**Six-axis robot arm for machine loading and polishing**

**Who and why**
- Machining and polishing shops want one arm that loads parts and then works on them amid coolant and grit.
- Cables outside the arm snag and get soaked, so none may run there.

**Performance**
- Payload 7 kg, centre of mass up to 80 mm ahead of the tool face and 50 mm aside.
- Reach 920 mm from the base axis to the wrist centre.
- Repeatability ±0.03 mm.
- Continuous duty on floor, wall or ceiling.
- Holds its pose when power fails, and still knows it when power returns.

| Axis | Range, at least | Speed, at least |
|---|---|---|
| J1 | ±150° | 340°/s |
| J2 | −90° to +120° | 280°/s |
| J3 | −105° to +140° | 350°/s |
| J4 | ±180° | 440°/s |
| J5 | ±120° | 500°/s |
| J6 | ±300° | 700°/s |

**Limits**
- Mass at most 60 kg.
- Base within 400 × 280 mm, connector included.
- IP67.

**Must fit**
- Tool face ISO 9409-1-50-4-M6. A tool plate 63 mm across and 10 mm thick must clear the arm over the whole J5 range.
- Floor plate: four M12 on a 192 mm square, and two 6 mm dowels 76 mm ahead of the base axis and 105 mm to each side.
- Existing control cabinet: 220 V single phase, 2.2 kVA, with the motor drives inside. One electrical connector at the base.
- At the forearm: 24 V, at least six signals and two 4 mm air lines.

**Business**
- 400 arms a year.
- Production cost at most €9,000 without the cabinet.
- The maker is a robot builder with a machine shop and assembly benches. Tooling for all housings together may cost €150,000.

The designer's answer:

**What 7 kg at a metre asks**

With the arm stretched, the tool face is 999 mm from the base axis. The load alone asks 7 × 9.81 × 1.079 = 74 N m there. With the links' estimated masses, J1 on a wall must hold about 193 N m, or 187 N m with the load's centre at the tool face. J2 asks less, because its axis is 25 mm further forward. J3 carries 41 N m of load and about 26 N m of elbow, forearm and wrist.

At the wrist the load's lever is √(158² + 50²) = 166 mm, or 11.4 N m. The wrist's own weight brings that to about 12 N m for J4 and J5. J6 sees 3.4 N m. The link masses need weighing on the first arm.

The reach comes from 25 mm of shoulder offset, a 455 mm upper arm, and √(35² + 440²) = 441 mm from J3 to the wrist: 921 mm.

**Reducers and motors**

Planetary gearboxes cost less. But one arcminute of backlash at J1 moves the tool 0.29 mm, ten times the permitted error. I use bought strain wave units, each with its own crossed roller bearing, so the housings need no main output bearings.

At 70% efficiency, and within the reducers' limits, the drives give:

| Axis | Motor | Ratio | Rated / peak |
|---|---|---|---|
| J1 | 750 W | 101 | 169 / 433 N m |
| J2 | 750 W | 120 | 201 / 459 N m |
| J3 | 400 W | 80 | 71 / 178 N m |
| J4 | 150 W | 75 | 25 / 56 N m |
| J5 | 100 W | 67 | 15 / 23 N m |
| J6 | 100 W | 45 | 10 / 23 N m |

A 400 W motor on J2 would give 1.27 × 120 × 0.7 = 107 N m, which is too little. J5 needs its 24:18 belt stage: without it the motor gives 11.1 N m against 12.

Every motor has a brake for power failure and an absolute encoder. Two lithium cells on a board in the base keep the encoders' turn counts. One can be changed while the other works.

**A base with an open middle**

The harness must rise through J1. A motor in line under the reducer would block it. So the J1 motor stands in a box behind the barrel and drives a hollow reducer by a 15 mm belt. An acetal tube, 30 mm inside, is held in the shoulder and keeps the leads off the spinning input. With its connector the base measures about 330 × 243 mm.

The reducer's housing turns with the shoulder, and its output is bolted to the base. Both sets of screws are then driven from below.

**Forks at shoulder and elbow**

An overhung arm would have simpler castings, but its reducer would take every side load and the harness would need a hollow drive. I choose forks. On the far side the motor, an adapter and a cup reducer lie in line. On the near side a hollow steel trunnion runs in a thin ball bearing. At J2 the trunnion's bore is 90 mm and the motor's brake is 72 mm, which leaves a 9 mm ring for the leads.

The trunnion reaches past the inner face of its fork, so the arm can't be lowered into a closed one. The near cheeks are therefore separate castings. The bearing centres each cheek before its bolts are tightened, and a dowel in a slot only sets its angle.

**Oil where grease is too slow**

At 280°/s the J2 motor turns 280 × 120 / 6 = 5,600 rpm, and J1 at 340°/s needs 5,700 rpm. The size 32 reducer takes 4,800 rpm in grease and 7,000 in oil, so these two run in closed oil baths. The J2 adapter carries the input seal and an O-ring. Four slots in front of the motor are meant to lead leakage off, which is to be tested. The other reducers are greased.

**A wrist without wires**

A J6 motor in the wrist would save belts and gears. But the 100 W motor is 88 mm long without its shaft, and the tool face is only 78 mm from the J5 axis. Both wrist motors therefore lie across the forearm. One belt drives J5. The other drives a cross shaft and a pair of mitre gears for J6. No cable crosses J5. The price is that J5 motion also turns J6, which the controller must correct.

The flange swings back between the fork's cheeks. The far cheek is relieved to 32.5 mm from the middle, which leaves 1 mm beside a 63 mm tool plate. The relief is skimmed on the mill, so this gap doesn't depend on the cast skin.

**Housings from patterns**

Milling the upper arm from solid would start with a 610 × 171 × 170 mm billet of 48 kg, most of it turned to chips. Die casting would leave €12,500 for each of twelve housing shapes, and metal cores can't be drawn from these closed hollows. Sand casting in A356-T6 suits 400 a year. Cores form the hollows, main walls are mostly 5 to 7 mm, and machined faces carry 2.5 mm of stock.

One cover casting serves both sides of the forearm, and one turned cap serves J2 and J3. Flat plates are laser cut. The joint seals run on hardened steel, ground after turning.

**Seals and harness**

Covers sit on 0.5 mm rubber gaskets squeezed to 0.4 mm. J1, J4 and the near sides of J2, J3 and J5 have two-lip seals with the sprung lip facing outward. The driven sides and J6 rely on the reducers.

The harness passes J1, the two trunnions and a 16 mm tube through J4. In the forearm it makes a two-turn coil, which spreads the J4 twist over about 570 mm. In-line connectors in the base and elbow divide it into three parts, with plugs slim enough to pass the joints. A 12-pin socket and two air ports stand on the forearm.

**Assembly and service**

The shoulder goes onto the base first, then the J1 motor comes in from below. The upper arm, with its drive, slides onto the far cheek, and the near cheek closes the fork. The elbow follows in the same way, then forearm, wrist and wrist motors. Leads are joined before the covers close.

The J2 and J3 motors come out sideways once cheek and trunnion are off and the shaft screw under the cap is out. The brake leaves with the motor and the arm would fall, so it must first hang in a sling or rest on a prop. A label on each cap says so, and the service manual must open both jobs with it. The J4 to J6 motors are under covers. The J1 belt is tightened through the rear window, but changing that motor means lifting the arm off its plate.

**Check against the brief**

- Payload: on estimated masses the holding torques of J4 to J6 are within their ratings, J5 with 12 of 15 N m. J2 with up to 193 of 201 N m and J3 with 67 of 71 N m have less than a tenth in hand, so theirs aren't shown. The links have to be weighed, and an axis that then falls short needs a stronger motor. Acceleration and the reducers' tilting loads have to be worked out, then tested.
- Continuous duty: on floor and ceiling J1 carries no weight, J2 and J3 await that weighing, and the heat of a working cycle is to be tested. **Wall: missed.** J1 needs 193 N m against 169 rated. Before release it must get a motor good for 5,700 rpm and rated for at least 3.0 N m, a tenth above 193 / (101 × 0.7) = 2.73 N m because the link masses are estimates. The present motor ends 1.4 mm above the bottom plate, so a longer one needs a taller base; the room beside it and its drive in the cabinet have to be checked. Until then, continuous work there must keep the stretched arm within 60° of plumb, where J1 holds 167 N m, or closer if the links prove heavier. J1's standpipe and J2's level plug set the oil level only on the floor, so the fills for wall and ceiling need their own calculation and test.
- Reach: met, 921 mm.
- Repeatability: to be tested.
- Ranges: met by the layout, J1 ±170°, J2 −100° to +135°, J3 −120° to +156°, J4 ±200°, J5 ±135°, J6 ±360°. Harness life at the ends is to be tested.
- Speeds: 380, 320, 390, 490, 565 and 815°/s are within the limits of motors and reducers. The motors then turn above their rated 3,000 rpm, so speed under full load is to be tested.
- Power failure: each axis has a brake, and the cells keep the turn counts. Holding is to be tested.
- Mass: met as drawn, 53 of 60 kg by estimate. The stronger J1 motor, its taller base and the stops still have to be added.
- Base size: met, 330 × 243 mm within 400 × 280 mm.
- Floor pattern: met, four 13.5 mm holes on a 192 mm square, and 6 mm dowel holes 76 mm ahead and 105 mm to each side.
- Tool face: met, 63 mm across with four M6 on a 50 mm circle.
- Tool plate clearance: met, but with only 1 mm at the far cheek. Nothing may stand out past the plate's edge there.
- IP67 without outside cables: cables met, sealing to be tested. J6 and the driven sides of J2, J3 and J5 have no separate lip seal, so they are tested first.
- Cabinet: voltage and single connector met. The motors' ratings add up to 2,250 W, or about 2,440 W with the stronger J1 motor, so they can't all run at full rating on 2.2 kVA. The draw of the heaviest duty cycle must be calculated before it is tested.
- Forearm services: met, 24 V, seven signals and two air lines.
- Cost and tooling: not costed. Before release the arm has to be priced against €9,000, and the patterns and core boxes of all twelve housings against €150,000. Sand patterns, the shared forearm cover and the shared cap serve them.

The J1 stop catches only a slow overrun, and the other axes have none. The controller must limit all six to the ranges above. A control fault can still swing the arm into someone, so **safe stopping is missed**: before release J1 needs a stop calculated to halt the loaded arm from 380°/s, and J2 and J3 need stops or safety-rated limits. At J1 the load alone brings 7 × 1.079² × 6.63² / 2 = 179 J, which over the 3 mm of a stop buffer would mean about 60 kN. Longer buffers, the room for them and the strength of what they strike have to be worked out, and whether the existing cabinet can give safety-rated limits has to be asked. Neither these stops nor the stronger J1 motor is in the model yet: it still has the 750 W J1 motor, the present base and the J1 stop for slow overruns, and it has no stops on J2 and J3.

design.py (build123d, millimetres) builds the pieces and their assembly, and ends with product, the parts list, where each made piece names the folder of its shop programs. Its other words: bodies: what moves as one, the first standing still; joins: how the copies of a body hold; joints: a tree, each at 0 in the pose drawn; couples: gears, screws, belts and cables; cables: drawn only; order: each copy with the way it comes from, and how far; show: about six seconds of the product at work; stands: false if it is held, hung or bolted down; mounted: what a wall, door or bench holds; yearly: how many are made in a year; spec: the ratings, loads, sizes and flows of such a product; drives: what moves each axis; tools: tool points with their payload. Part 1 of 5:

FILE: design.py
"""Six-axis industrial arm, 7 kg payload, 920 mm reach: cast aluminium links, servo motors and strain wave reducers."""
import functools
import math
from dataclasses import dataclass

from build123d import *


# ---------------------------------------------------------------- standards
PITCH = {2: 0.4, 2.5: 0.45, 3: 0.5, 4: 0.7, 5: 0.8, 6: 1, 8: 1.25}
CLEAR = {2.5: 2.9, 3: 3.4, 4: 4.5, 5: 5.5, 6: 6.6, 8: 9}
HEAD = {2.5: 4.5, 3: 5.5, 4: 7, 5: 8.5, 6: 10, 8: 13}
STOCK = 2.5  # on the machined faces of castings
HEX_KEY = {2.5: 2, 3: 2.5, 4: 3, 5: 4, 6: 5, 8: 6}
COUNTERSINK = 2.24  # ISO 10642 head, times the thread
LEAD_IN = 0.5
CONE = math.tan(math.radians(20))  # the lead-in that a seal's lip rides up
CLOSE, SLIP, EASY = 0.02, 0.04, 0.1  # the play of a turned pilot, of a milled one, and of a seat that centres nothing
TIGHT, BEARING_FIT, SHRUNK = 0.02, 0.01, 0.08  # the interference of a dowel, of a bearing and of a sleeve
GASKET, SQUEEZED = 0.5, 0.4  # sheet as cut, and the gap that it fills
YELLOW, BLACK = "#fdb415 paint", "#303030 paint"


def to_near(x, y, z):
    return Plane((x, y, z), x_dir=(1, 0, 0), z_dir=(0, -1, 0)).location


def to_far(x, y, z):
    return Plane((x, y, z), x_dir=(1, 0, 0), z_dir=(0, 1, 0)).location


def to_front(x, y, z):
    return Plane((x, y, z), x_dir=(0, 1, 0), z_dir=(1, 0, 0)).location


def up(z):
    return Pos(0, 0, z)


FLIP, WORLD = Rot(180, 0, 0), Location()


def ring_of(circle, count, start=0.0):
    return [(circle / 2 * math.cos(a), circle / 2 * math.sin(a)) for a in (math.radians(start + 360 * k / count) for k in range(count))]


def both_sides(spots):
    return [(side * x, y) for x, y in spots for side in (1, -1)]


def both_edges(spots):
    return [(x, side * y) for x, y in spots for side in (1, -1)]


def dowel_toward(y, spot, axis):
    return to_near(spot[0], y, spot[1]) * Rot(0, 0, math.degrees(math.atan2(axis[1] - spot[1], axis[0] - spot[0])))


def circle_row(at, r, start, end):
    """The row of a plain circle, whose corners run from angle start to angle end."""
    a, b = math.radians(start), math.radians(end)
    return at, -r, r, r, r, r * (1 - math.sin(b)), r * (1 - math.cos(a)), r * (1 - math.cos(b)), r * (1 - math.sin(a))


@dataclass(eq=False)
class Screws:
    """Screws whose heads bear on the plane of place. grip: from there to the tapped piece; through: that piece's thickness, if it is tapped through."""
    place: Location
    spots: list
    d: float
    length: float
    grip: float
    through: float = 0
    finish: str = "black steel"
    standard: str = "ISO4762"

    def seats(self, frame=WORLD):
        return [frame * self.place * Pos(x, y) for x, y in self.spots]

    @property
    def tap_depth(self):
        return self.through or self.length - self.grip + 2.5 * PITCH[self.d]

    @property
    def drill_depth(self):
        return self.through or self.tap_depth + 1.7 * PITCH[self.d]

    def holes(self):
        return [rod(seat, CLEAR[self.d], -self.grip - 0.1, 0.1) for seat in self.seats()]

    def bosses(self, d, low, high):
        return [rod(seat, d, low, high) for seat in self.seats()]

    def tapped(self):
        r, core, top = self.d / 2, (self.d - PITCH[self.d]) / 2, -self.grip
        if self.through:
            return self.bosses(self.d, top - self.through - 0.1, top + 0.1)
        hole = turned([(0, top + 0.1), (r, top + 0.1), (r, top - self.tap_depth), (core, top - self.tap_depth), (core, top - self.drill_depth), (0, top - self.drill_depth)])
        return [seat * hole for seat in self.seats()]


@dataclass(eq=False)
class Bore:
    """A stepped bore below the plane of place: (diameter, depth) from the mouth inward, each step with a lead-in."""
    place: Location
    steps: list

    def solid(self, above=0.1):
        mouth, top = self.steps[0][0] / 2 + LEAD_IN, 0
        profile = [(0, above), (mouth, above)]
        for d, depth in self.steps:
            profile += [(d / 2 + LEAD_IN, -top), (d / 2, -top - LEAD_IN), (d / 2, -depth)]
            top = depth
        return self.place * turned([*profile, (0, -top)])


@dataclass(eq=False)
class Motor:
    """A 220 V servo motor with brake and encoder, rated at 3000 rpm and good for MOTOR_RPM. It stands on z = 0 by its flange, the shaft along +z."""
    watts: int
    torque: tuple  # rated, peak
    grams: int
    square: float
    flange: float
    pilot: float
    circle: float
    screw: float
    shaft: tuple  # diameter, length, key width
    lengths: tuple  # stator, brake, encoder
    rounds: tuple  # brake, encoder
    outlet: float = None  # the way that the leads leave plugs on its end; without it the plugs are on its side

    @property
    def plugs(self):
        """The seats of the power plug and the encoder's, each with x along its lead."""
        if self.outlet is None:
            return [Plane((-width / 2, 0, z), x_dir=(0, 0, way), z_dir=(-1, 0, 0)).location for width, z, way in ((self.square, -20, -1), (self.rounds[0], 10 - sum(self.lengths[:2]), 1))]
        return [Rot(0, 0, self.outlet) * Pos(0, way * PLUG_PITCH / 2, -sum(self.lengths)) * FLIP for way in (1, -1)]

    def sockets(self, k):
        """The seats and sizes of the plugs on the stator (0), the brake (1) or the encoder (2)."""
        return [(seat, sizes) for seat, sizes, on in zip(self.plugs, PLUG_SIZES, (0, 1) if self.outlet is None else (2, 2)) if on == k]

    def screws(self, place, length, through=0.0, every=1):
        return Screws(place * up(-self.flange) * FLIP, ring_of(self.circle, 4, 45)[::every], self.screw, length, self.flange, through)


@dataclass(eq=False)
class Reducer:
    """A strain wave unit on its crossed roller bearing. It seats on z = 0, the output looks along +z."""
    name: str
    size: int
    ratio: int
    torque: tuple  # the limits for average and for repeated peak torque
    rpm: int  # the limit at the input
    grams: int
    flange: tuple  # diameter, thickness
    body: float
    below: float
    length: float
    output: tuple  # diameter, thickness, centre hole
    flange_spots: list
    flange_screw: float
    output_spots: list
    output_screw: float
    pin: tuple  # radius, diameter and length of the dowel in the output
    shaft: float = 0  # where an input shaft leaves a closed unit
    recess: float = 0  # centres the motor's adapter on an open one
    ports: tuple = ((), 0)  # for oil, through the output: spots, thread
    pin_fits: tuple = (-TIGHT, SLIP)  # the dowel's play in the output and in the link

    @property
    def spline(self):
        return self.size * 1.25

    def pin_at(self, place):
        return place * Pos(self.pin[0], 0, self.length)

    def pin_hole(self, place, wall):
        return rod(self.pin_at(place), self.pin[1] + self.pin_fits[1], -0.1, wall + 0.1)

    def ports_at(self, place):
        return [place * Pos(*spot, self.length) for spot in self.ports[0]]

    def flange_screws(self, place, length, packing=0.0, over=0.0, **more):
        return Screws(place * up(self.flange[1] + over), self.flange_spots, self.flange_screw, length, self.flange[1] + packing + over, **more)

    def output_screws(self, place, length, wall):
        return Screws(place * up(self.length + wall), self.output_spots, self.output_screw, length, wall)


@dataclass(eq=False)
class Belt:
    """A toothed belt from the driven wheel at the origin to the motor's."""
    pitch: int
    width: float
    teeth: int
    wheels: tuple  # teeth of the driven wheel and of the motor's

    @property
    def radii(self):
        return [n * self.pitch / math.tau for n in self.wheels]

    @property
    def centres(self):
        (a, b), length = self.radii, self.teeth * self.pitch
        centres = length / 2
        for _ in range(40):
            slant = math.asin((a - b) / centres)
            centres = (length - math.pi * (a + b) - 2 * slant * (a - b)) / 2 / math.cos(slant)
        return centres

    @property
    def slant(self):
        return math.asin((self.radii[0] - self.radii[1]) / self.centres)

    def point(self, way, s, out):
        """The point s along the pitch line from a tooth, and out outside it, with the motor lying way degrees round."""
        (a, b), way = self.radii, math.radians(way)
        first, run = way + math.pi / 2 - self.slant, self.centres * math.cos(self.slant)
        s = (s - a * first) % (self.teeth * self.pitch)
        for r, at, start, wrap in ((a, 0, first, math.pi + 2 * self.slant), (b, self.centres, first + math.pi + 2 * self.slant, math.pi - 2 * self.slant)):
            turn, straight = start + min(s / r, wrap), max(s - r * wrap, 0)
            if straight <= run + 1e-6:
                return at * math.cos(way) + (r + out) * math.cos(turn) - straight * math.sin(turn), at * math.sin(way) + (r + out) * math.sin(turn) + straight * math.cos(turn)
            s -= r * wrap + run

    def motor(self, way):
        return Pos(self.centres * math.cos(math.radians(way)), self.centres * math.sin(math.radians(way)))

    def phase(self, way):
        """The turn of the motor's wheel that puts the belt's teeth in its grooves."""
        centre = self.motor(way).position
        x, y = max((self.point(way, k * self.pitch, 0) for k in range(self.teeth)), key=lambda p: math.hypot(*p))
        return Rot(0, 0, math.degrees(math.atan2(y - centre.Y, x - centre.X)) % (360 / self.wheels[1]))


@dataclass(eq=False)
class Idler:
    """The idle side of a forked joint: lip seal, ball bearing and circlip on a hollow trunnion, measured outward from the joint's middle."""
    bore: float
    seat: float
    track: float
    outer: float
    flange: tuple  # diameter, from, to
    seal: tuple  # from, width
    bearing: tuple  # from, width
    clip: tuple  # groove diameter, thickness, groove width
    end: float
    spots: list
    screw: float
    seal_outer: float

    def screws(self, place, length):
        return Screws(place * up(self.flange[2]), self.spots, self.screw, length, self.flange[2] - self.flange[1])


# ---------------------------------------------------------------- axes and pose
J2_X, J2_Z = 25, 397
ARM_LENGTH, ELBOW_OFFSET, FOREARM_LENGTH, WRIST_LENGTH = 455, 35, 440, 78
ARM_LEAN, FOREARM_DIP = -20.5, 11
ARM = Pos(J2_X, 0, J2_Z) * Rot(0, ARM_LEAN, 0)  # z from J2 to J3
FORE = ARM * up(ARM_LENGTH) * Rot(0, FOREARM_DIP - ARM_LEAN, 0) * up(ELBOW_OFFSET)  # x along J4
WRIST = FORE * Pos(FOREARM_LENGTH, 0, 0)
ALONG_X = Plane((0, 0, 0), x_dir=(0, 0, 1), z_dir=(1, 0, 0))

# ---------------------------------------------------------------- bought units
PLUG_SIZES = (22, 12, 11), (18, 11, 9)  # power and encoder: length, width, height
PLUG_PITCH, PLUG_SCREW, PLUG_DEEP = 13, 2, 4
MOTOR_RPM = 6500
KEY = 2, 8, 1.2  # DIN 6885 A 2 x 2 x 8: width, length, depth in the shaft
BIG_PIN, SMALL_PIN = (6, 12), (4, 8)
J1_MOTOR = Motor(750, (2.39, 8.36), 3110, 80, 8, 70, 90, 6, (19, 35, 6), (72, 30, 26), (72, 56))
J2_MOTOR = Motor(750, (2.39, 8.36), 3110, 80, 8, 70, 90, 6, (19, 35, 6), (72, 30, 26), (72, 56), 90)
J3_MOTOR = Motor(400, (1.27, 4.44), 1740, 60, 7, 50, 70, 5, (14, 30, 5), (60, 26, 24), (56, 46), 180)
J4_MOTOR = Motor(150, (0.477, 1.67), 800, 40, 5, 30, 46, 4, (8, 25, KEY[0]), (54, 28, 18), (38, 36), 180)
WRIST_MOTOR = Motor(100, (0.318, 1.114), 620, 40, 5, 30, 46, 4, (8, 17, KEY[0]), (42, 28, 18), (38, 36))
# Size 32 takes 4800 rpm in grease and 7000 in oil, so J1 and J2 run in oil, ISO VG 68. Each bath is closed over a cushion of air, which gains 0.2 bar as it warms.
# J1 has a drain, and a filler whose standpipe sets the level. J2 has a filler on top, a drain below, and a level plug 24 under the axis, so that its input seal stands clear of the oil
J1_REDUCER = Reducer("high-torque hollow unit 32, bore 36, sealed and oil filled, tilting moment 580 N m", 32, 100, (281, 433), 7000, 4360, (147, 11), 115, 6, 40, (97, 14, 55),
                     ring_of(132, 12, 15), 5, ring_of(80, 12, 15), 5, (40, *BIG_PIN), 44, ports=(ring_of(80, 12)[10:], 5))
J2_REDUCER = Reducer("high-torque cup unit 32, for an oil bath", 32, 120, (281, 459), 7000, 3200, (138, 14), 113, 0, 45, (80, 15, 14), ring_of(125, 12, 15), 6, ring_of(55, 8, 22.5), 8, (34, *BIG_PIN),
                     recess=104, ports=([ring_of(68, 8)[k] for k in (6, 1, 2)], 6))
J3_REDUCER = Reducer("high-torque cup unit 25, greased", 25, 80, (113, 178), 5600, 1500, (107, 11), 86, 0, 38, (62, 11, 12), ring_of(96, 10), 5, ring_of(46, 8, 22.5), 6, (25, *BIG_PIN), recess=82)
J4_REDUCER = Reducer("hollow unit 20, bore 21, greased", 20, 50, (34, 56), 6500, 1400, (95, 8), 74, 25.5, 19, (62, 15, 27), ring_of(84, 12, 15), 3, ring_of(42, 8, 22.5), 4, (22, *SMALL_PIN), 26)
WRIST_REDUCER = Reducer("flat unit 17, input shaft in its own bearings, greased", 17, 50, (18, 23), 7300, 460, (62, 24), 62, 0, 26, (42, 10, 0),
                        ring_of(56, 10, 54)[:8], 3, both_edges(ring_of(32, 8)[1:4]), 4, (16, *SMALL_PIN), 10, pin_fits=(SLIP, -TIGHT))  # closed at the back, so its dowel is pressed into the link
PILOT, RECESS_DEEP = 3, 3  # how far the outputs of J1 to J4 enter their links; the depth of a reducer's recess
WRIST_SEAM = 7  # between a flat unit's circular spline and its bearing
WRIST_SPIGOT = 28, 1.5
J1_INPUT, J4_INPUT = (54, 36, 55.5), (42, 21, -31.5)  # the end that takes the pulley: diameter, bore, height over the seat
# The belts' pull at peak torque, and what they may take: J1 192 of 268 N, J4 112 of 180 N, J5 57 and J6 69 of 120 N
J1_BELT, J4_BELT = Belt(5, 15, 84, (40, 40)), Belt(3, 9, 47, (30, 20))
J5_BELT, J6_BELT = Belt(3, 6, 117, (24, 18)), Belt(3, 6, 117, (20, 22))
BELT_KIND = {5: "HTD 5M", 3: "GT3 3M"}
# By pitch: pitch line over the lands, back over the pitch line, groove, its centre under the lands, radius of the tips; the flanks are plain arcs
TOOTH = {5: (0.57, 1.1, 3.2, 0.55, 0.7), 3: (0.38, 0.8, 1.7, 0.3, 0.4)}
PULLEY = {15: (9, 1, 17), 9: (5.5, 0.8, 10), 6: (5.5, 0.8, 6.6)}  # by the belt's width: hub, flange, face
PULLEY_HUB = {19: (36, 5, 8), 8: (16, 3, 4)}  # by bore: hub, set screw, its length
CROSS_BEARING, NOSE_BEARING = (8, 10.6, 16, 5), (8, 12.5, 22, 7)  # 688 and 608: bore, inner ring, outside, width
MITRE_TEETH, MITRE_MODULE, MITRE_DISTANCE, MITRE_HUB, MITRE_SCREW, MITRE_BACKLASH = 20, 1, 20, 16, 16, 0.1
# The idlers' outer rings float, so a circlip bears only their friction, under 0.5 kN; the shortest land behind one shears at over 30 kN
J2_IDLER = Idler(90, 100, 105, 125, (126, 51, 57), (63.3, 6), (69.5, 13), (96.5, 3, 3.15), 93.2, ring_of(115, 6, 30), 4, 130)
J3_IDLER = Idler(72, 80, 85, 100, (104, 51, 57), (63.3, 6), (69.5, 10), (76.5, 2.5, 2.65), 85.5, ring_of(94, 6, 30), 4, 105)
J5_IDLER = Idler(26, 40, 42, 52, (51.5, 26, 30), (34.5, 4), (38.6, 7), (38.5, 1, 1.1), 48.3, ring_of(46.8, 6, 30), 2.5, 52)
GUARD_PLAY, BARB, BARB_LENGTH, BARB_ROOM = 0.3, 0.6, 2.5, 0.3  # acetal grows by the play at 55 C; at 0 C the barb still stands 0.5 in its groove
J2_GUARD, J3_GUARD = ((idler.bore - GUARD_PLAY, idler.bore - 4, idler.seat, 1.5, 14) for idler in (J2_IDLER, J3_IDLER))  # outside, bore, flange, its thickness, length
TONGUES, TONGUE, TONGUE_SLOT = 3, (8, 12), 3  # they carry a guard's barb: count; width, length; the slot on each side
CLIP_BAND, CLIP_WALL, CLIP_TAB, CLIP_ARM, CLIP_THREAD = 12, 2, 1.6, 7, 4
BIG_CLIP, SMALL_CLIP, WRIST_CLIP, CABLE, EARTH_TAG = 20, 18, 14, 4, 16
TIE, TIE_HEAD = (4.8, 1.2), (6, 7.5, 4.5)  # band: width, thickness
SEALING_WASHER, HARD_WASHER, LOCK_WASHER, TAG_THICK = (4.1, 7.2, 1), (8.4, 16, 1.6), (4.3, 8, 0.5), 1
SMALL_PLUG, SMALL_PLUG_SEAT = (6, 1, 6, 10, 2.5), 11  # thread, pitch, length, head, its height; the hole round its head
O_RING_SQUEEZE, O_RING_GROOVE = 0.22, 1.35  # as shares of the cord
# The harness ends in plugs that pass every joint: the gaps round the J2 and J3 motors are 9 wide, and the J4 tube is 16
LEAD_PLUG, LEAD_NOSE = (7, 9, 13), (5.4, 7.4, 8)  # width, height, length
LEAD_SOCKET, LEAD_LATCH, LEAD_CUTOUT = 5, 0.6, (7.2, 11.6)  # how far it stands out on each side of its plate; its arms, their gap and their barbs
CONNECTOR_SHEET, AIR_UNION = 2, (9, 24)

# ---------------------------------------------------------------- base
DRAFT = 2
FOOT, FOOT_CORNER, FOOT_TOP, FOOT_PARTING, FOOT_RELIEF, FOOT_PAD = 237, 28, 21, 5, 3, 56
FOOT_HOLES, FOOT_HOLE, FOOT_SPOT, FOOT_SPOT_AT, FOOT_SPOT_Z = 96, 13.5, 66, 104, 18  # M12 on a 192 square
FOOT_DOWELS, FOOT_DOWEL = both_edges([(76, 105)]), 6
BARREL_R, BASE_TOP, BARREL_FILLET, BASE_WALL = 105.3, 197, 5, 7
BOX_REAR, BOX_HALF, BOX_TOP, BOX_CORNER, BOX_WALL, BOX_REAR_WALL = -186.5, 65, 187, 10, 7, 12
STOP_PAD = -142, -100, 22
STOP_X, STOP_BLOCK, STOP_CORNER, STOP_SUNK, BUFFER = -124, (24, 15, 19), 3, 4, (18, 14, 3)
NECK_D, NECK_TOP, WELL_D, DECK, J1_SEAT = 174, 210, 160, 9, 229
BOTTOM_LAND, BOTTOM_PLATE, BOTTOM_FLANGE = 9, 3, 10
BOTTOM_OPENING, BOTTOM_LAP = (88, -167, 52), 9  # radius, rear end, half width
SIDE = to_near(0, -118.2, 78) * Rot(-DRAFT, 0, 0)
SIDE_PAD, SIDE_PLATE, SIDE_WINDOW = (57, 52, -73, 75), (52.5, 48, -68, 70), (39, 36, -52, 55)  # half widths below and above, bottom, top
SIDE_THICK, PLATE_CORNER, PLATE_GAP, SIDE_BLEND = 5, 6, 0.5, 3
SIDE_PLUGS, SIDE_PLUG = [(18, -1.5 + 34 * k) for k in (-1, 0, 1)], (20, 1.5, 14, 25, 4)  # DIN 908 M20 x 1.5: thread, pitch, length, head, its height
JACK_HOLES, JACK_THREAD = [(44, 49.5), (-48, -48)], 4
REAR = Pos(BOX_REAR, 0, FOOT_PARTING) * Rot(0, DRAFT, 0) * to_front(0, 0, 85) * Rot(0, 180, 0)
REAR_PANEL, REAR_THICK = (64.5, 58.2, -84, 96.5), 4
REAR_WINDOW = 50, 45, -63, 78
SOCKET_V, SOCKET, SOCKET_FLANGE, SOCKET_CUTOUT, SOCKET_INSERT = -22, (93, 43, 27), 4, (65, 35), (58, 28, 8)  # heavy-duty housing size 10B, its size
CONTACTS = [(-10, 6.5, 5, 4, 1.5), (19, 2.8, 4, 9, 0.6)]  # power and signal module: middle, pitch, columns, rows, radius
AIR_PORT = 9, 0.75, 12, 11, 3.5  # thread, pitch, length, hexagon, its height
REAR_PORTS, OIL_PORTS = [(-24, 22), (-38, 22)], [(-24, -53), (-38, -53)]  # air, and the oil of J1
OIL_FITTING = 4, 8, 14  # length of the thread, body, its length
J1_FLANGE_Z, J1_PLATE, J1_TAKE_UP = 138, (84, 102, 6), 2.5
J1_TAIL, J1_HOOK = (-56.5, 87), (-50, 4)  # the plate's rear end and its width there; the hole for a spring balance
GUIDE_SCREW = 5.4, 6.1, 9, 3.5  # shoulder, its length, head, its height
J1_PAD = 13, 11, 1.5  # the plate lies on four milled pads, which stand off their lugs
J1_PULLEY = 2, 2, 19, 57.2  # end of the collar, teeth from, to, collar
J1_TUBE = 34, 30, 64, 3, 89  # outside, bore, flange, its thickness, length
SILL, SILL_FACE, SILL_BACK = (-3, -51, 68, 22), 24, 35  # a lug inside the side window, for the bracket and the earth screw
BRACKET_X, BRACKET_Y, BRACKET_REACH = (-23, 13, 31), (-5, 23, 92), (89, 105)  # edge, strip, edge; foot, shelf, top; shelf, strip
BRACKET_SHEET, BRACKET_BEND, BRACKET_CLIP = 4, 5, 84
BOARD, BOARD_CORNER, BOARD_REACH, BOARD_STANDOFF, BOARD_PLUG = (48, 78, 1.6), 3, 48, 8, (0, -35)
# The plate of the harness's connectors stands beside the board, behind the side plate; its sizes are measured in from the window, and up from its foot
BASE_WALL_X, BASE_PLATE, BASE_PLATE_FOOT = -25, (48, 70, 80), 28  # its face; middle, width, height
BASE_COLUMNS, BASE_ROWS = (6, 11), (54, 70)  # count and pitch; heights

J1 = up(J1_SEAT) * FLIP  # its flange is on the shoulder and its output on the base, so that both are screwed from below
J1_OUT = J1_SEAT - J1_REDUCER.length
J1_DRIVE = up(J1_FLANGE_Z) * J1_BELT.motor(180)
J1_WHEEL = J1 * up(J1_INPUT[2])
J1_BELT_Z = J1_WHEEL.position.Z - (J1_PULLEY[1] + J1_PULLEY[2]) / 2
BOTTOM = up(BOTTOM_LAND - SQUEEZED - BOTTOM_PLATE)
BOTTOM_TOP = BOTTOM * up(BOTTOM_PLATE)
BRACKET_AT = SIDE * Pos(0, SIDE_WINDOW[2] + PLATE_CORNER, -SILL_FACE)
BASE_CLIP = BRACKET_AT * Pos(BIG_CLIP / 2 + CLIP_WALL + CLIP_ARM, BRACKET_CLIP, -BRACKET_REACH[1])
BOARD_AT = BRACKET_AT * to_far((BRACKET_X[0] + BRACKET_X[2]) / 2, BRACKET_Y[1] + BOARD_STANDOFF, -BOARD_REACH)
BASE_PLATE_AT = BRACKET_AT * to_far(BASE_WALL_X, BRACKET_Y[1] - BRACKET_SHEET - CONNECTOR_SHEET, -BASE_PLATE[0])
CELL_X, CELL_PLUS, CELL_LEADS, CELL_HOLE = 9.2, -24, 52, 2.64  # two AA holders side by side
CELL_SPOTS = [(side * CELL_X + x, CELL_PLUS + y) for side in (1, -1) for x, y in ((-6, 2.75), (6, CELL_LEADS - 2.75))]
BOARD_SPOTS = both_sides(both_edges([(19.5, 34.5)]))
J1_BORE = Bore(up(J1_OUT + PILOT), [(J1_REDUCER.output[0] + SLIP, PILOT), (66, DECK + PILOT + 2)])
J1_SPOT = J1_REDUCER.body + 5, STOCK  # spot face in the well's floor, over which the reducer's housing turns: diameter, depth
STOP_AT = Pos(STOP_X, 0, BASE_TOP - STOP_SUNK)
BUFFERS = [STOP_AT * side(0, way * STOP_BLOCK[1] / 2, STOP_BLOCK[2] - BUFFER[1] / 2) for side, way in ((to_near, -1), (to_far, 1))]
J1_MARKS = Pos(0, BARREL_R, BASE_TOP), Pos(0, BARREL_R, BASE_TOP + 1) * FLIP  # on base and shoulder

# ---------------------------------------------------------------- shoulder
# A row of a link's skin: place along it, back, front, near and far half width, crown of the sides, then bulge of the face
# and the corner's two legs, a second time if the back differs from the front.
SHOULDER_ROWS = [
    circle_row(193, 105.4, 40, 58), circle_row(221, 104.8, 40, 58),
    (231, -98, 98, 104.3, 104.3, 15.5, 18.5, 43, 35), (238, -84, 84, 104, 104, 15, 9, 29, 30), (250, -76, 75, 103.5, 103.5, 14.5, 5, 21, 27),
    (272, -74, 72, 102, 102, 13.5, 4, 19, 25), (296, -74, 72.5, 105.5, 104, 11, 4.5, 20, 23), (313, -73.5, 74, 114.5, 110, 6, 5, 22, 22),
    (330, -72, 80, 121.5, 116, 2, 5.5, 23.5, 21), (346, -69, 92, 123.5, 118.5, 1, 6, 24, 20), (366, -65, 104, 124, 119, 0.6, 6, 24, 20),
    (385, -61.3, 109.5, 124, 119, 0.6, 6, 24, 20), (J2_Z, -60.5, 110.5, 124, 119, 0.6, 6, 24, 20)]
SHOULDER_FOOT, SHOULDER_FLOOR, SHOULDER_WALL, SHOULDER_FAR = 198, 248, 7, 119
FORK_HALF, FORK_ARCH, FORK_FILLET = 63, [(90, 278), (-10, 302), (-100, 282.5)], 8
CHEEK_JOINT, CHEEK_FOOT, CHEEK_SEAM, CHEEK_GAP = -55, 245, -81.5, 0.3
CHEEK_WINDOW, CHEEK_GROOVE = (0, 265, 40, 24), (0, 288, 30, 56, -68)  # x, z, width, height, floor
LUG = [(100, 200), (128, 200), (128, 211), (100, 225)]
LUG_HALF, LUG_BLEND = 6, 1.5
SKIRT = [(0, 190), (92, 190), (92, 220), (78, J1_SEAT - 1), (0, J1_SEAT - 1)]
CAP, CAP_THICK, CAP_OPENING, CAP_CIRCLE = 102, 4, 82, 92
CAP_LABEL = 70, 0.3  # diameter, thickness; it warns that the arm falls when the motor under it comes out
COVER_WALL, COVER_END = 3.8, 4.5
NOTCH, NOTCH_DEEP = 4, 4  # zero marks
J1_SEAL = 180, 195, 8
J1_SLEEVE = NECK_D, J1_SEAL[0], NECK_TOP - BASE_TOP, J1_SEAL[2] / 4  # seat, track, length, cone
J2_OUT = 97  # output face of the reducer
J2_ADAPTER, J2_SPIGOT_BORE = 12, 82
J2_INPUT_SEAL, J2_SEAL_STOP, J2_O_RING = (30, 40, 7), (36, 1), (110, 2)  # shaft, outside, width; the shoulder under it; bore, cord
J2_WEEP = 46, 4, 2  # what passes that seal runs off beside the motor, in four slots: end radius, width, depth
J2_HUB, J3_HUB, HUB_END, J2_SHAFT_WASHER = (J2_INPUT_SEAL[0], 8.5), (22, 4), 1.5, (5.2, 9, 1)  # a wave generator's hub: diameter, length under the seat; its end wall
KEY_HOLE = 10  # under each cap: the way to the screw in the motor's shaft
OIL_PLUG = KEY_HOLE, 1, 8, 14, 3  # DIN 908 M10 x 1 closes that hole of J2
J2_WALL, CAP_JACKS = 8, ring_of(CAP_CIRCLE, 2)

SHOULDER_CAP = to_far(J2_X, SHOULDER_FAR, J2_Z)
SKIRT_BORE = Bore(up(SHOULDER_FOOT) * FLIP, [(J1_SEAL[1], 9)])
J1_PILOT = Bore(J1 * up(1), [(J1_REDUCER.flange[0] + 3, 1), (J1_REDUCER.body + SLIP, J1_REDUCER.below + 1.1), (J1_TUBE[2] + 0.2, J1_REDUCER.below + 1 + J1_TUBE[3]), (44, 21)])
J2_POCKET = Bore(to_near(J2_X, FORK_HALF, J2_Z), [(142, 11), (118, J2_OUT - PILOT - FORK_HALF), (J2_REDUCER.output[0] + SLIP, J2_OUT - FORK_HALF)])
J2_RECESS = Bore(SHOULDER_CAP, [(CAP + 0.6, CAP_THICK + SQUEEZED), (CAP_OPENING, SHOULDER_FAR - J2_OUT - J2_WALL)])
OIL_PLUG_AT = to_far(J2_X, J2_OUT + J2_WALL, J2_Z)
CHEEK_BORE = Bore(to_far(J2_X, -FORK_HALF, J2_Z), [(J2_IDLER.seal_outer, sum(J2_IDLER.seal) - FORK_HALF), (J2_IDLER.outer, 20)])  # the seal stops on the step; the bearing floats in H7
CHEEK_MOUTH = Bore(to_near(J2_X, CHEEK_SEAM, J2_Z), [(J2_IDLER.outer, 2)])
# A loose cheek is centred by its bearing before its bolts are tightened. Its dowel only clocks it, in a slot that points at the joint's axis
CHEEK_DOWEL = dowel_toward(CHEEK_JOINT, (58, 268), (J2_X, J2_Z))
DOWEL, DOWEL_LENGTH, DOWEL_SLOT = 6, 16, 2
SHOULDER_CLIP = to_near(BIG_CLIP / 2 + CLIP_WALL + CLIP_ARM + 2, CHEEK_SEAM, 323)
SHOULDER_NOTCH, SMALL_NOTCH = 11, 8
SHOULDER_NOTCHES = [0, 90, 180, 0, 180, -30, 210]  # the way that each screw pocket opens

# ---------------------------------------------------------------- upper arm
ARM_ROWS = [
    (15, -81, 79, 54, 54, 0.6, 3, 9, 6), (45, -80, 72, 54, 53, 0.6, 3, 9, 6), (80, -78, 55.5, 53.5, 52, 0.6, 3, 9, 6),
    (118, -76, 39, 54, 54, 0.6, 3.3, 9, 6), (160, -74.5, 27, 57, 59, 0.6, 3.6, 9.5, 6), (203, -74, 22, 63, 67, 0.6, 4, 10, 6),
    (242, -74, 21.5, 71.5, 76.5, 0.6, 4.3, 10.5, 6), (275, -74.5, 25.5, 81, 85.5, 0.7, 4.6, 11, 6), (310, -75, 32.5, 91, 95, 0.8, 5, 11.5, 6.5),
    (362, -75, 45.5, 101, 105, 1, 5.5, 12.5, 7), (413, -73, 61.5, 103.5, 107, 1.2, 5.5, 13, 7.5), (440, -71, 68.3, 103.5, 107, 1.2, 5.5, 13, 7.5),
    (ARM_LENGTH, -70, 70, 103.5, 107, 1.2, 5.5, 13, 7.5)]
ARM_WALL, ARM_FAR = 6, 107
DRUM_R, DRUM_CREASE, DRUM_HALF, DRUM_ROOM, DRUM_BLEND = 82.3, 85.5, 62.3, 76, 6
ARM_FORK_HALF = 62.3
SADDLE = [(75, 274, 303), (33, 301, 329), (12, 311, 338), (-15, 313, 333), (-50, 299, 317), (-95, 272, 293)]  # x, height in the middle and 45 aside
ARM_JOINT, ARM_STEP, ARM_SEAM, ARM_COVER_FOOT = -47, 179, -93, 362
ARM_WINDOW = -26, 250, 44, 66  # x, z, width, height
ARM_RIBS, RIB, RIB_DEEP = (115, 165), 5, 10
J3_OUT, J3_ADAPTER, ARM_HUB = 88, 10, 79
BOLT_POCKET, BOLT_NOTCHES = 20, (0, 180)
BACK = Pos(-78.2, 0, 76) * Rot(0, 3, 0) * to_front(0, 0, 0) * Rot(0, 180, 0)  # on the crease of the arm's back, over the J2 drum
BACK_COVER, BACK_CORNER, BACK_THICK, BACK_FALL, BACK_GAP = (88, 78), 5, 5.6, 2.8, 0.3  # it is flush with the skin, and falls from the crease to its edges
BACK_WINDOW, BACK_LAND, BACK_BOSS = (66, 62), 11, (9, 17)  # the depth of the land's inside; diameter and depth of a boss
ARM_RELIEF = 100, -99.8  # milled in the arm's cover over the J3 loop: diameter, floor

J2 = to_far(0, J2_OUT - J2_REDUCER.length, 0)
J2_DRIVE = J2 * up(-J2_ADAPTER)
J2_IDLE = to_near(0, 0, 0)
ARM_CAP = to_far(0, ARM_FAR, ARM_LENGTH)
J2_SEAT = Bore(to_far(0, DRUM_HALF, 0), [(J2_REDUCER.flange[0] + SLIP, DRUM_HALF - J2_DRIVE.position.Y), (109, 42)])
J2_IDLE_SEAT = Bore(to_near(0, -DRUM_HALF, 0), [(J2_IDLER.flange[0], DRUM_HALF - J2_IDLER.flange[1]), (107, 24)])
J3_POCKET = Bore(to_near(0, ARM_FORK_HALF, ARM_LENGTH), [(111, 6), (90, J3_OUT - PILOT - ARM_FORK_HALF), (J3_REDUCER.output[0] + SLIP, J3_OUT - ARM_FORK_HALF)])
J3_RECESS = Bore(ARM_CAP, [(CAP + 0.6, CAP_THICK + SQUEEZED), (CAP_OPENING, 11)])
ARM_CHEEK_BORE = Bore(to_far(0, -ARM_FORK_HALF, ARM_LENGTH), [(J3_IDLER.seal_outer, sum(J3_IDLER.seal) - ARM_FORK_HALF), (J3_IDLER.outer, 19)])
ARM_CHEEK_MOUTH = Bore(to_near(0, -ARM_HUB, ARM_LENGTH), [(J3_IDLER.outer, 2)])
ARM_DOWEL = dowel_toward(ARM_JOINT, (-60, 222), (0, ARM_LENGTH))
J2_ZERO, J3_ZERO = Pos(J2_X, 0, J2_Z) * J2, up(ARM_LENGTH) * to_far(0, J3_OUT - J3_REDUCER.length, 0)  # the reducers, as the links that hold their outputs see them
ARM_CLIP = to_near(-12 + SMALL_CLIP / 2 + CLIP_WALL + CLIP_ARM, -73.5, 385)
ARM_NOTCHES = [90, 10, 170, -15, 180, -18, 180]
ARM_MARK = to_near(66, ARM_FORK_HALF, ARM_LENGTH)  # of J3

# ---------------------------------------------------------------- elbow
ELBOW_ROWS = [
    circle_row(168, 55.2, 30, 60), (135, -56.5, 61, 56.5, 56.5, 6.5, 5.5, 29, 27.5, 7.5, 28.5, 28.5), (100, -60, 65, 58.5, 58.5, 5, 3.5, 30, 26.5, 7.5, 30, 29),
    (72, -67, 65.5, 59.5, 59.5, 3.5, 3, 31, 26, 6, 30, 28.5), (48, -78, 65.5, 60, 60, 2.5, 3, 31, 26, 4, 30, 27), (24, -86, 64, 60, 60, 2, 3, 31, 26), (7, -87.5, 62.5, 60, 60, 2, 3, 31, 26)]
ELBOW_WALL, ELBOW_FRONT = 5.5, 163
ELBOW_DRUM_R, ELBOW_CREASE, ELBOW_HALF, ELBOW_ROOM = 64.5, 66.5, 61.5, 59
ELBOW_COUNTERBORE, ELBOW_NOTCHES = 7, [90, -90]  # the middle screws' pockets open to the side
ELBOW_NOSE = [(110, 45), (128, 30), (138, 16), (144, 0)]  # the cover ends before it thins to a feather edge
ELBOW_SEAM = up(36) * Rot(0, -9, 0)
ELBOW_WINDOWS = [(78, 52, 62), (108, 28, 34)]  # middle, length, width; the belt is seen through the second
ELBOW_DECK = 106, 6  # from there on the cover's land is a deck of this thickness, and the cover's nose is solid
ELBOW_PAD_X, ELBOW_PAD_Z, PAD, PAD_HOLES, PAD_THREAD = 49, 68.5, (42, 12), 30, 4
J4_FLANGE_X, J4_PLATE, J4_TAKE_UP = 100, (59, 42, 4), 1.5
J4_PLATE_SPOTS, J4_LUG = both_sides([(24.5, 35), (24.5, 44)]), (20, 28, 28, 118)  # a lug's face from y, to y, from z; its front end
J4_PULLEY = 4, 8, 18, 46  # end of the collar, teeth from, to, collar
J4_TUBE = 19, 16, 34, 2, 72
SHELF = 70, 12, 10, 28  # for the harness's clamp and the earth screw: x, section, y of its end and of that screw
J4_RING_R, J4_RING_END, J4_RING_LIP = 55, 181.5, 3
J4_SEAL = 92, 104, 4
J4_WAY = 29  # the hole into the forearm
# The plate of the wrist's connectors stands on the shelf, beside the J4 motor; its sizes are measured from the J4 axis, and up from its foot
ELBOW_WALL_X, ELBOW_PLATE, ELBOW_PLATE_FOOT = 78, (36, 30, 37), (14, 33, 4)  # its face; middle, width, height; length, inner edge, height of the neck
ELBOW_COLUMNS, ELBOW_ROWS_UP, ELBOW_PLATE_CORNER = (3, 9.3), (15, 28.7), 9

J3 = to_far(0, J3_OUT - J3_REDUCER.length, -ELBOW_OFFSET)
J3_DRIVE = J3 * up(-J3_ADAPTER)
J3_IDLE = to_near(0, 0, -ELBOW_OFFSET)
J4 = to_front(ELBOW_FRONT, 0, 0)
J4_DRIVE = to_front(J4_FLANGE_X, 0, 0) * J4_BELT.motor(90)
J4_WHEEL = J4 * up(J4_INPUT[2]) * FLIP
J4_BELT_X, J4_LUG_X = J4_WHEEL.position.X - (J4_PULLEY[1] + J4_PULLEY[2]) / 2, J4_FLANGE_X + J4_PLATE[2]
ELBOW_CLIP = Pos(SHELF[0], WRIST_CLIP / 2 + CLIP_WALL + CLIP_ARM, -WRIST_CLIP / 2 - CLIP_WALL) * Rot(0, 0, 90)
ELBOW_PLATE_AT = Pos(ELBOW_WALL_X, ELBOW_PLATE[0], ELBOW_CLIP.position.Z) * Rot(0, 0, 180)
ELBOW_MARK, J4_MARK = to_far(0, ELBOW_HALF, -ELBOW_OFFSET - ELBOW_DRUM_R), Pos(J4_RING_R + 0.5, 0)  # of J3, and of J4 on ring and forearm
J3_SEAT = Bore(to_far(0, ELBOW_HALF, -ELBOW_OFFSET), [(J3_REDUCER.flange[0] + SLIP, ELBOW_HALF - J3_DRIVE.position.Y), (83, 38)])
J3_IDLE_SEAT = Bore(to_near(0, -ELBOW_HALF, -ELBOW_OFFSET), [(J3_IDLER.flange[0], ELBOW_HALF - J3_IDLER.flange[1]), (81, 22)])
J4_BORE = Bore(J4, [(J4_REDUCER.body + SLIP, 14)])

# ---------------------------------------------------------------- forearm and wrist
FOREARM_ROWS = [
    circle_row(176, 55, 38, 52), (215, -55.5, 55.5, 57, 57, 10.5, 8.5, 16.5, 18), (259, -56.5, 56.5, 61.5, 61.5, 8, 4.5, 10.5, 15.5),
    (300, -57, 57, 64, 64, 6, 4, 10, 13.5), (340, -55.5, 55.5, 64, 64, 5.5, 3.5, 9.5, 13), (380, -52, 52, 63.3, 63.3, 4.5, 3, 9, 12),
    (420, -45.3, 45.3, 62.2, 62.2, 3.5, 2.5, 9, 11), (FOREARM_LENGTH, -40.5, 40.5, 61.8, 61.8, 3, 2.5, 9, 10.5)]
FOREARM_WALL, FOREARM_REAR, FOREARM_FLOOR, FOREARM_BULKHEAD = 5, 182, 190, 320
FOREARM_SEAM, FOREARM_COVER_REAR, FOREARM_COVER_WALL = 47, 259, 3.5
SLOT_END, SLOT_NEAR, SLOT_WALL, SLOT_FAR, SLOT_CORNER = 327, -34.5, 27, 32, 24
SWING_R, SWING_HALF, SWING_HUB, SWING_FAR = 105, 18, 42, 32.5  # relief in the far cheek for the flange and a tool of 63 at the ends of J5, skimmed where they swing
CHEEK_POCKET, CHEEK_POCKET_FLOOR = [(366, 47), (416, 40.5), (409, 32), (381, 32)], 36  # in the far cheek, above and below the hub
LEDGE, LEDGE_INSIDE, RECESS = 40, 34, [(265, 42.5), (335, 42.5), (386, 33)]
MOTOR_Z, MOTOR_WINDOW, PLUG_NOTCH = 21, (297, 44, 85), (272, 14, 13)
WRIST_PLATE, WRIST_PLATE_X, WRIST_PLATE_SPOTS = (61, 41, 4), 297, [(-26, 11.5), (-26, -11.5), (26, 3), (26, -13)]  # the belt's runs pass beside these screws
WRIST_PULLEY_Y, PULLEY_RELIEF = 43.5, (31, 27, 58.6)  # the relief is milled in the cover: length, width, floor
J5_OUT, J5_PLATE = 17, (34, 52, 31.5, 4)  # plate: radius, tail, its half width, thickness
END_CAP, END_WAY = (52, 5), 50  # closes the way to the J4 screws
FOREARM_PAD_X, FOREARM_PAD_Z, PORT_PAD = 206, 57.5, (254, 28, 56)
USER_SOCKET, USER_THREAD, FOREARM_PORTS = (252, -12), (16, 1.5, 9), [(260, 3), (260, 17)]
USER_CAP = 16, 6.5, 15.5  # diameter, from, to
COIL, COIL_LUG = (31, 15, 2), (244, 29, 13)  # the harness's coil: radius, pitch, turns; the lug of its clamp: middle, length, width
ZERO_LUG = 474, 481, -45, 5
BARREL = [(0, -33.8), (36.5, -33.8), (36.5, -24), (33, -18), (33, 8), (36.5, 14), (36.5, 31.3), (0, 31.3)]
NOSE_D, NOSE_END, NOSE_BLEND = 62, 37, 3
J5_WEB, J5_GROOVE = 5, (48, 15.3)
CARTRIDGE = 40, CROSS_BEARING[2] - BEARING_FIT, 12.5, CROSS_BEARING[3]  # spigot, bearing seat, shoulder, bearing width
CROSS_SHAFT, GEAR_KEY, PULLEY_KEY = (8, 7.8, 56.4), 14.5, 50  # diameter, from, to; the middles of the keys
# The mitre gears run in 12 cm3 of fluid grease, NLGI 00, which is filled through one plug in the wrist's back until it shows at the other
GREASE_PORTS, GREASE_SEAT = (-11, 2), 29.5
CROSS_SEAL, CARTRIDGE_O_RING = (8, 14, 4), (37, 1.5)
MITRE_SHIM, CROSS_SHIM = (8.1, 12, 0.3), (13, 15.9, 0.3)  # behind one gear, and behind the other's bearing; they are chosen to set the backlash
HUB = 58, 47, 2.5, 8  # disc, boss, its length, length
FLANGE_D, FLANGE_THICK, FLANGE_SKIRT = 63, 7, 5.5  # 63 h8 centres the tool, ISO 9409-1-50-4-M6
FLANGE_RECESS, FLANGE_CIRCLE, FLANGE_THREAD, FLANGE_PIN = (31.5, 6), 50, 6, 6  # ISO 9409-1-50-4-M6
FLANGE_NOTCH = 26, 4, 5  # from radius, width, depth
FLANGE_DOWEL, FLANGE_DOWEL_DEEP = -20.5, 4.5  # between hub and flange

J5 = to_near(0, J5_OUT + WRIST_REDUCER.length, 0)
J5_IDLE = to_near(0, 0, 0)
J6 = to_front(NOSE_END, 0, 0)
HUB_AT = J6 * up(WRIST_REDUCER.length)
FLANGE_AT = to_front(WRIST_LENGTH, 0, 0)
J5_WAY, J6_WAY = (180 + math.degrees(math.asin(MOTOR_Z / belt.centres)) for belt in (J5_BELT, J6_BELT))
FAR_SIDE, NEAR_SIDE = to_far(FOREARM_LENGTH, 0, 0), to_near(FOREARM_LENGTH, 0, 0)
J5_DRIVE, J6_DRIVE = FAR_SIDE * up(LEDGE) * J5_BELT.motor(J5_WAY), NEAR_SIDE * up(LEDGE) * J6_BELT.motor(J6_WAY)
J5_PLATE_AT = FAR_SIDE * up(J5.position.Y)
J4_SPIGOT = ELBOW_FRONT + J4_REDUCER.flange[1] + J4_RING_LIP + 1
J4_SLEEVE = 87, J4_SEAL[0], FOREARM_REAR - J4_SPIGOT, J4_SEAL[2] / 4  # seat, track, length, cone
J4_PILOT = Bore(to_front(J4_SPIGOT, 0, 0) * FLIP, [(76, J4_SLEEVE[2] - PILOT), (J4_REDUCER.output[0] + SLIP, J4_SLEEVE[2]), (J4_TUBE[2] + 0.2, J4_SLEEVE[2] + J4_TUBE[3]), (J4_WAY, FOREARM_FLOOR - J4_SPIGOT + 2)])
FOREARM_MARK = to_front(FOREARM_REAR, 0, 0) * J4_MARK * FLIP
WRIST_MARK = to_near(NOSE_END, BARREL[0][1], 0)  # meets the forearm's lug at the zero of J5, and is in line with the flange's notch at the zero of J6
END_BORE = Bore(to_front(SLOT_END, 0, 0), [END_CAP])
J5_BORE = Bore(FAR_SIDE * up(J5.position.Y), [(WRIST_REDUCER.body + SLIP, 12)])
J5_IDLE_BORE = Bore(NEAR_SIDE * up(FOREARM_SEAM), [(J5_IDLER.outer, FOREARM_SEAM + SLOT_NEAR + 2)])  # the trunnion's flange passes it; a stepped drift sets the seal flush with its inner end
CARTRIDGE_BORE = Bore(to_near(0, BARREL[0][1], 0), [(53, -BARREL[0][1] - J5_IDLER.flange[1]), (CARTRIDGE[0], J5_OUT - J5_WEB - BARREL[0][1])])
J5_ROOM = Bore(to_far(0, BARREL[-1][1], 0), [(63.4, BARREL[-1][1] - J5_OUT - 1.5), (WRIST_REDUCER.output[0] + SLIP, BARREL[-1][1] - J5_OUT)])
NOSE_BORE = Bore(J6, [(WRIST_SPIGOT[0] + SLIP, 2), (NOSE_BEARING[2], 21)])
GREASE_PLUGS = [to_front(-GREASE_SEAT, y, 0) * FLIP for y in GREASE_PORTS]
BEARING_DISTANCE = MITRE_DISTANCE + MITRE_SHIM[2]
FOREARM_CLIP = Pos(*USER_SOCKET, -COIL[0] - WRIST_CLIP / 2 - CLIP_WALL + 2)  # its screw is driven through the hole of the user's socket
FOREARM_NOTCHES = [90, -90, 80, -80, 0]


# ---------------------------------------------------------------- screws, each set in its link's frame
# All are set in thread locker, and those of the joints are class 12.9. The machined joints of the two loose cheeks, the reducers, adapters and trunnions
# take flange sealant, and the air ports thread sealant; these films are not drawn
def cap_screws(place):
    return Screws(place, ring_of(CAP_CIRCLE, 4, 45), 3, 10, CAP_THICK + SQUEEZED, finish=YELLOW, standard="ISO10642")


def clip_screw(place, length, through=0.0):
    return Screws(place * up(CLIP_TAB), [(0, 0)], CLIP_THREAD, length, CLIP_TAB, through)


def earth_screw(place, through=0.0):
    grip = TAG_THICK + LOCK_WASHER[2]
    return Screws(place * up(grip), [(0, 0)], 4, 8, grip, through, finish="zinc steel")


def ledge_screws(side):
    return Screws(side * Pos(WRIST_PLATE_X - FOREARM_LENGTH, -MOTOR_Z, LEDGE + WRIST_PLATE[2]), WRIST_PLATE_SPOTS, 3, 10, WRIST_PLATE[2])


BOTTOM_SCREWS = Screws(BOTTOM * FLIP, ring_of(185, 8)[:4] + ring_of(185, 8)[5:] + both_edges([(-125, 56.5), (-171.5, 35)]), 4, 8, BOTTOM_PLATE + SQUEEZED)
SIDE_SCREWS = Screws(SIDE, both_sides([(42.5, 63), (45.5, 1.5), (46.5, -60)]), 4, 12, SIDE_THICK + SQUEEZED, finish=BLACK)
REAR_SCREWS = Screws(REAR, both_sides([(19, -73), (57.5, -73), (56, -33), (54.5, 7), (53, 47), (51, 88), (17, 88)]), 4, 10, REAR_THICK + SQUEEZED, finish=BLACK)
SOCKET_SCREWS = Screws(REAR * Pos(0, SOCKET_V, SOCKET_FLANGE + SEALING_WASHER[2]), both_sides(both_edges([(41.5, 16)])), 4, 10, SOCKET_FLANGE + SEALING_WASHER[2], REAR_THICK, "zinc steel")
BASE_EARTH, SHOULDER_EARTH = earth_screw(BRACKET_AT * Pos(-31, 0) * Rot(0, 0, 90)), earth_screw(to_near(-28, CHEEK_SEAM, 330) * Rot(0, 0, -70))
ARM_EARTH = earth_screw(ARM_CLIP * Pos(14, 0) * Rot(0, 0, -110))
ELBOW_EARTH = earth_screw(Pos(SHELF[0], SHELF[3], ELBOW_CLIP.position.Z) * Rot(0, 0, 200))
FOREARM_EARTH = earth_screw(to_near(270, -LEDGE, 30) * Rot(0, 0, -78), LEDGE - LEDGE_INSIDE)
STOP_SCREWS = Screws(STOP_AT * up(13.5), both_sides([(6, 0)]), 5, 20, 13.5)
J1_FLANGE_SCREWS = J1_REDUCER.flange_screws(J1, 20)
J1_OUTPUT_SCREWS = J1_REDUCER.output_screws(J1, 20, DECK)
J1_PULLEY_SCREWS = Screws(J1_WHEEL * up(J1_PULLEY[2]), ring_of(45, 6), 4, 25, J1_PULLEY[2])
J1_MOTOR_SCREWS = J1_MOTOR.screws(J1_DRIVE, 14, J1_PLATE[2])
# The J1 motor's plate slides on two shoulder screws, and is clamped at its tail, where a key reaches through the rear window
J1_PLATE_SCREWS = Screws(J1_DRIVE * FLIP, both_edges([(-47.5, 36)]), 5, 16, J1_PLATE[2])
J1_GUIDE_SCREWS = Screws(J1_DRIVE * up(J1_PLATE[2] - GUIDE_SCREW[1]) * FLIP, both_edges([(20, 45)]), 4, GUIDE_SCREW[1] + 8, GUIDE_SCREW[1])
BASE_PLATE_SCREWS = Screws(BASE_PLATE_AT * FLIP, both_edges([(BASE_PLATE_FOOT - 7, 22)]), 4, 6, CONNECTOR_SHEET, BRACKET_SHEET)
BRACKET_SCREWS = Screws(BRACKET_AT * up(BRACKET_SHEET), [(-14, 0), (22, 0)], 4, 10, BRACKET_SHEET)
BASE_CLIP_SCREW = clip_screw(BASE_CLIP, 6, BRACKET_SHEET)
BOARD_SCREWS = Screws(BOARD_AT * up(BOARD[2]), BOARD_SPOTS, 3, 6, BOARD[2], finish="zinc steel")
SHOULDER_CAP_SCREWS, ARM_CAP_SCREWS = cap_screws(SHOULDER_CAP), cap_screws(ARM_CAP)
CHEEK_BOLTS = Screws(to_near(0, -72, 0), both_sides([(40, 257), (44, 280)]), 8, 30, 72 + CHEEK_JOINT)
SHOULDER_CLIP_SCREW = clip_screw(SHOULDER_CLIP, 8)
SHOULDER_COVER_SCREWS = Screws(to_near(0, -85, 0), [(J2_X + x, J2_Z + z) for x, z in ring_of(148, 4)[:3]] + [(62, 314), (-63, 316), (56, 251.5), (-56, 251.5)], 4, 10, 85 + CHEEK_SEAM, finish=YELLOW)
J2_FLANGE_SCREWS = J2_REDUCER.flange_screws(J2, 35, J2_ADAPTER)
J2_OUTPUT_SCREWS = J2_REDUCER.output_screws(J2_ZERO, 20, J2_WALL + HARD_WASHER[2])
J2_MOTOR_SCREWS = J2_MOTOR.screws(J2_DRIVE, 16)  # in blind holes, which keep the oil in
J2_SHAFT_SCREW = Screws(J2_DRIVE * up(J2_MOTOR.shaft[1] + HUB_END + J2_SHAFT_WASHER[2]), [(0, 0)], 5, 12, HUB_END + J2_SHAFT_WASHER[2])
J2_TRUNNION_SCREWS = J2_IDLER.screws(J2_IDLE, 12)
ARM_LOW_BOLTS = Screws(to_near(0, -55.5, 0), [(9, 196), (-61, 196)], 8, 20, 55.5 + ARM_JOINT, finish=YELLOW)
ARM_HIGH_BOLTS = Screws(to_near(0, -70, 0), [(18, 313), (-60, 294)], 8, 35, 70 + ARM_JOINT, finish=YELLOW)
ARM_CLIP_SCREW = clip_screw(ARM_CLIP, 6)
BACK_SCREWS = Screws(BACK * up(-BACK_FALL), both_sides([(39, 33 * k) for k in (-1, 0, 1)]), 3, 10, BACK_THICK + SQUEEZED - BACK_FALL, finish=YELLOW, standard="ISO10642")
ARM_COVER_SCREWS = Screws(to_near(0, -96.5, 0), [(0, 513), (56.5, 467.5), (-56.5, 467.5), (49, 413), (-62, 413), (34, 368), (-63.5, 368)], 3, 10, 96.5 + ARM_SEAM, finish=YELLOW)
J3_FLANGE_SCREWS = J3_REDUCER.flange_screws(J3, 30, J3_ADAPTER)
J3_OUTPUT_SCREWS = J3_REDUCER.output_screws(J3_ZERO, 16, 8)
J3_MOTOR_SCREWS = J3_MOTOR.screws(J3_DRIVE, 16, J3_ADAPTER)
J3_SHAFT_SCREW = Screws(J3_DRIVE * up(J3_MOTOR.shaft[1] + HUB_END), [(0, 0)], 4, 10, HUB_END)
J3_TRUNNION_SCREWS = J3_IDLER.screws(J3_IDLE, 12)
ELBOW_COVER_SCREWS = Screws(ELBOW_SEAM * up(4), both_edges([(31.5, 46), (-41, 35), (101, 36)]), 3, 10, 4, finish=YELLOW)
J4_FLANGE_SCREWS = J4_REDUCER.flange_screws(J4, 16, over=J4_RING_LIP, standard="ISO10642")
J4_OUTPUT_SCREWS = J4_REDUCER.output_screws(J4, 16, FOREARM_FLOOR - FOREARM_REAR)
J4_PULLEY_SCREWS = Screws(J4_WHEEL * up(J4_PULLEY[0]), ring_of(36, 6), 3, 8, J4_PULLEY[0])
J4_MOTOR_SCREWS = J4_MOTOR.screws(J4_DRIVE, 10, J4_PLATE[2], 2)
J4_PLATE_SCREWS = Screws(to_front(J4_FLANGE_X, 0, 0) * FLIP, [(y, -z) for y, z in J4_PLATE_SPOTS], 4, 12, J4_PLATE[2])  # reached from behind, with the cover off
ELBOW_CLIP_SCREW, FOREARM_CLIP_SCREW = clip_screw(ELBOW_CLIP, 8), clip_screw(FOREARM_CLIP, 8)
ELBOW_PLATE_SCREWS = Screws(ELBOW_PLATE_AT * up(CONNECTOR_SHEET), [(ELBOW_WALL_X - SHELF[0], y) for y in (-0.6, -6.6)], 3, 8, CONNECTOR_SHEET)
J5_MOTOR_SCREWS, J6_MOTOR_SCREWS = (WRIST_MOTOR.screws(place, 10, WRIST_PLATE[2], 2) for place in (J5_DRIVE, J6_DRIVE))
J5_LEDGE_SCREWS, J6_LEDGE_SCREWS = ledge_screws(FAR_SIDE), ledge_screws(NEAR_SIDE)
J5_PLATE_SCREWS = Screws(J5_PLATE_AT * up(J5_PLATE[3]), both_edges([(-46, 26), (-34, 26)]), 4, 10, J5_PLATE[3])
J5_FLANGE_SCREWS = WRIST_REDUCER.flange_screws(J5, 30, through=J5_PLATE[3])
J5_OUTPUT_SCREWS = WRIST_REDUCER.output_screws(J5, 12, J5_WEB)
J5_TRUNNION_SCREWS = J5_IDLER.screws(J5_IDLE, 8)
J6_FLANGE_SCREWS = WRIST_REDUCER.flange_screws(J6, 30)
J6_OUTPUT_SCREWS = WRIST_REDUCER.output_screws(J6, 10, 3.7)
TOOL_FLANGE_SCREWS = Screws(FLANGE_AT * up(-3.2), ring_of(52, 8, 22.5), 3, 8, FLANGE_THICK - 3.2, HUB[3] - HUB[2])
FOREARM_COVER_SPOTS, FOREARM_COVER_SEAT = both_edges([(266, 46), (379, 42.5)]) + [(470, 0)], 53.3
NEAR_COVER_SCREWS = Screws(to_near(0, -FOREARM_COVER_SEAT, 0), FOREARM_COVER_SPOTS, 3, 12, FOREARM_COVER_SEAT - FOREARM_SEAM, finish=YELLOW)
FAR_COVER_SCREWS = Screws(to_far(0, FOREARM_COVER_SEAT, 0), FOREARM_COVER_SPOTS[:4], 3, 12, NEAR_COVER_SCREWS.grip, finish=YELLOW)
FAR_NOSE_SCREW = Screws(FAR_COVER_SCREWS.place, FOREARM_COVER_SPOTS[4:], 3, 10, NEAR_COVER_SCREWS.grip, J5_PLATE[3], YELLOW)
J5_PLATE_THREADS = WRIST_REDUCER.flange_spots + [(FOREARM_COVER_SPOTS[-1][0] - FOREARM_LENGTH, 0)]
ELBOW_PAD_HOLES = Screws(Pos(ELBOW_PAD_X, 0, ELBOW_PAD_Z), both_edges([(0, PAD_HOLES / 2)]), PAD_THREAD, 4.25, 0)
FOREARM_PAD_HOLES = Screws(Pos(FOREARM_PAD_X, 0, FOREARM_PAD_Z), ELBOW_PAD_HOLES.spots, PAD_THREAD, 5, 0)


# ================================================================ plain shapes
def rod(place, d, low, high):
    return Solid.make_cylinder(d / 2, high - low, Plane(place * up(low)))


def slab(x=(-700, 700), y=(-700, 700), z=(-700, 700)):
    return Solid.make_box(x[1] - x[0], y[1] - y[0], z[1] - z[0], Plane((x[0], y[0], z[0])))
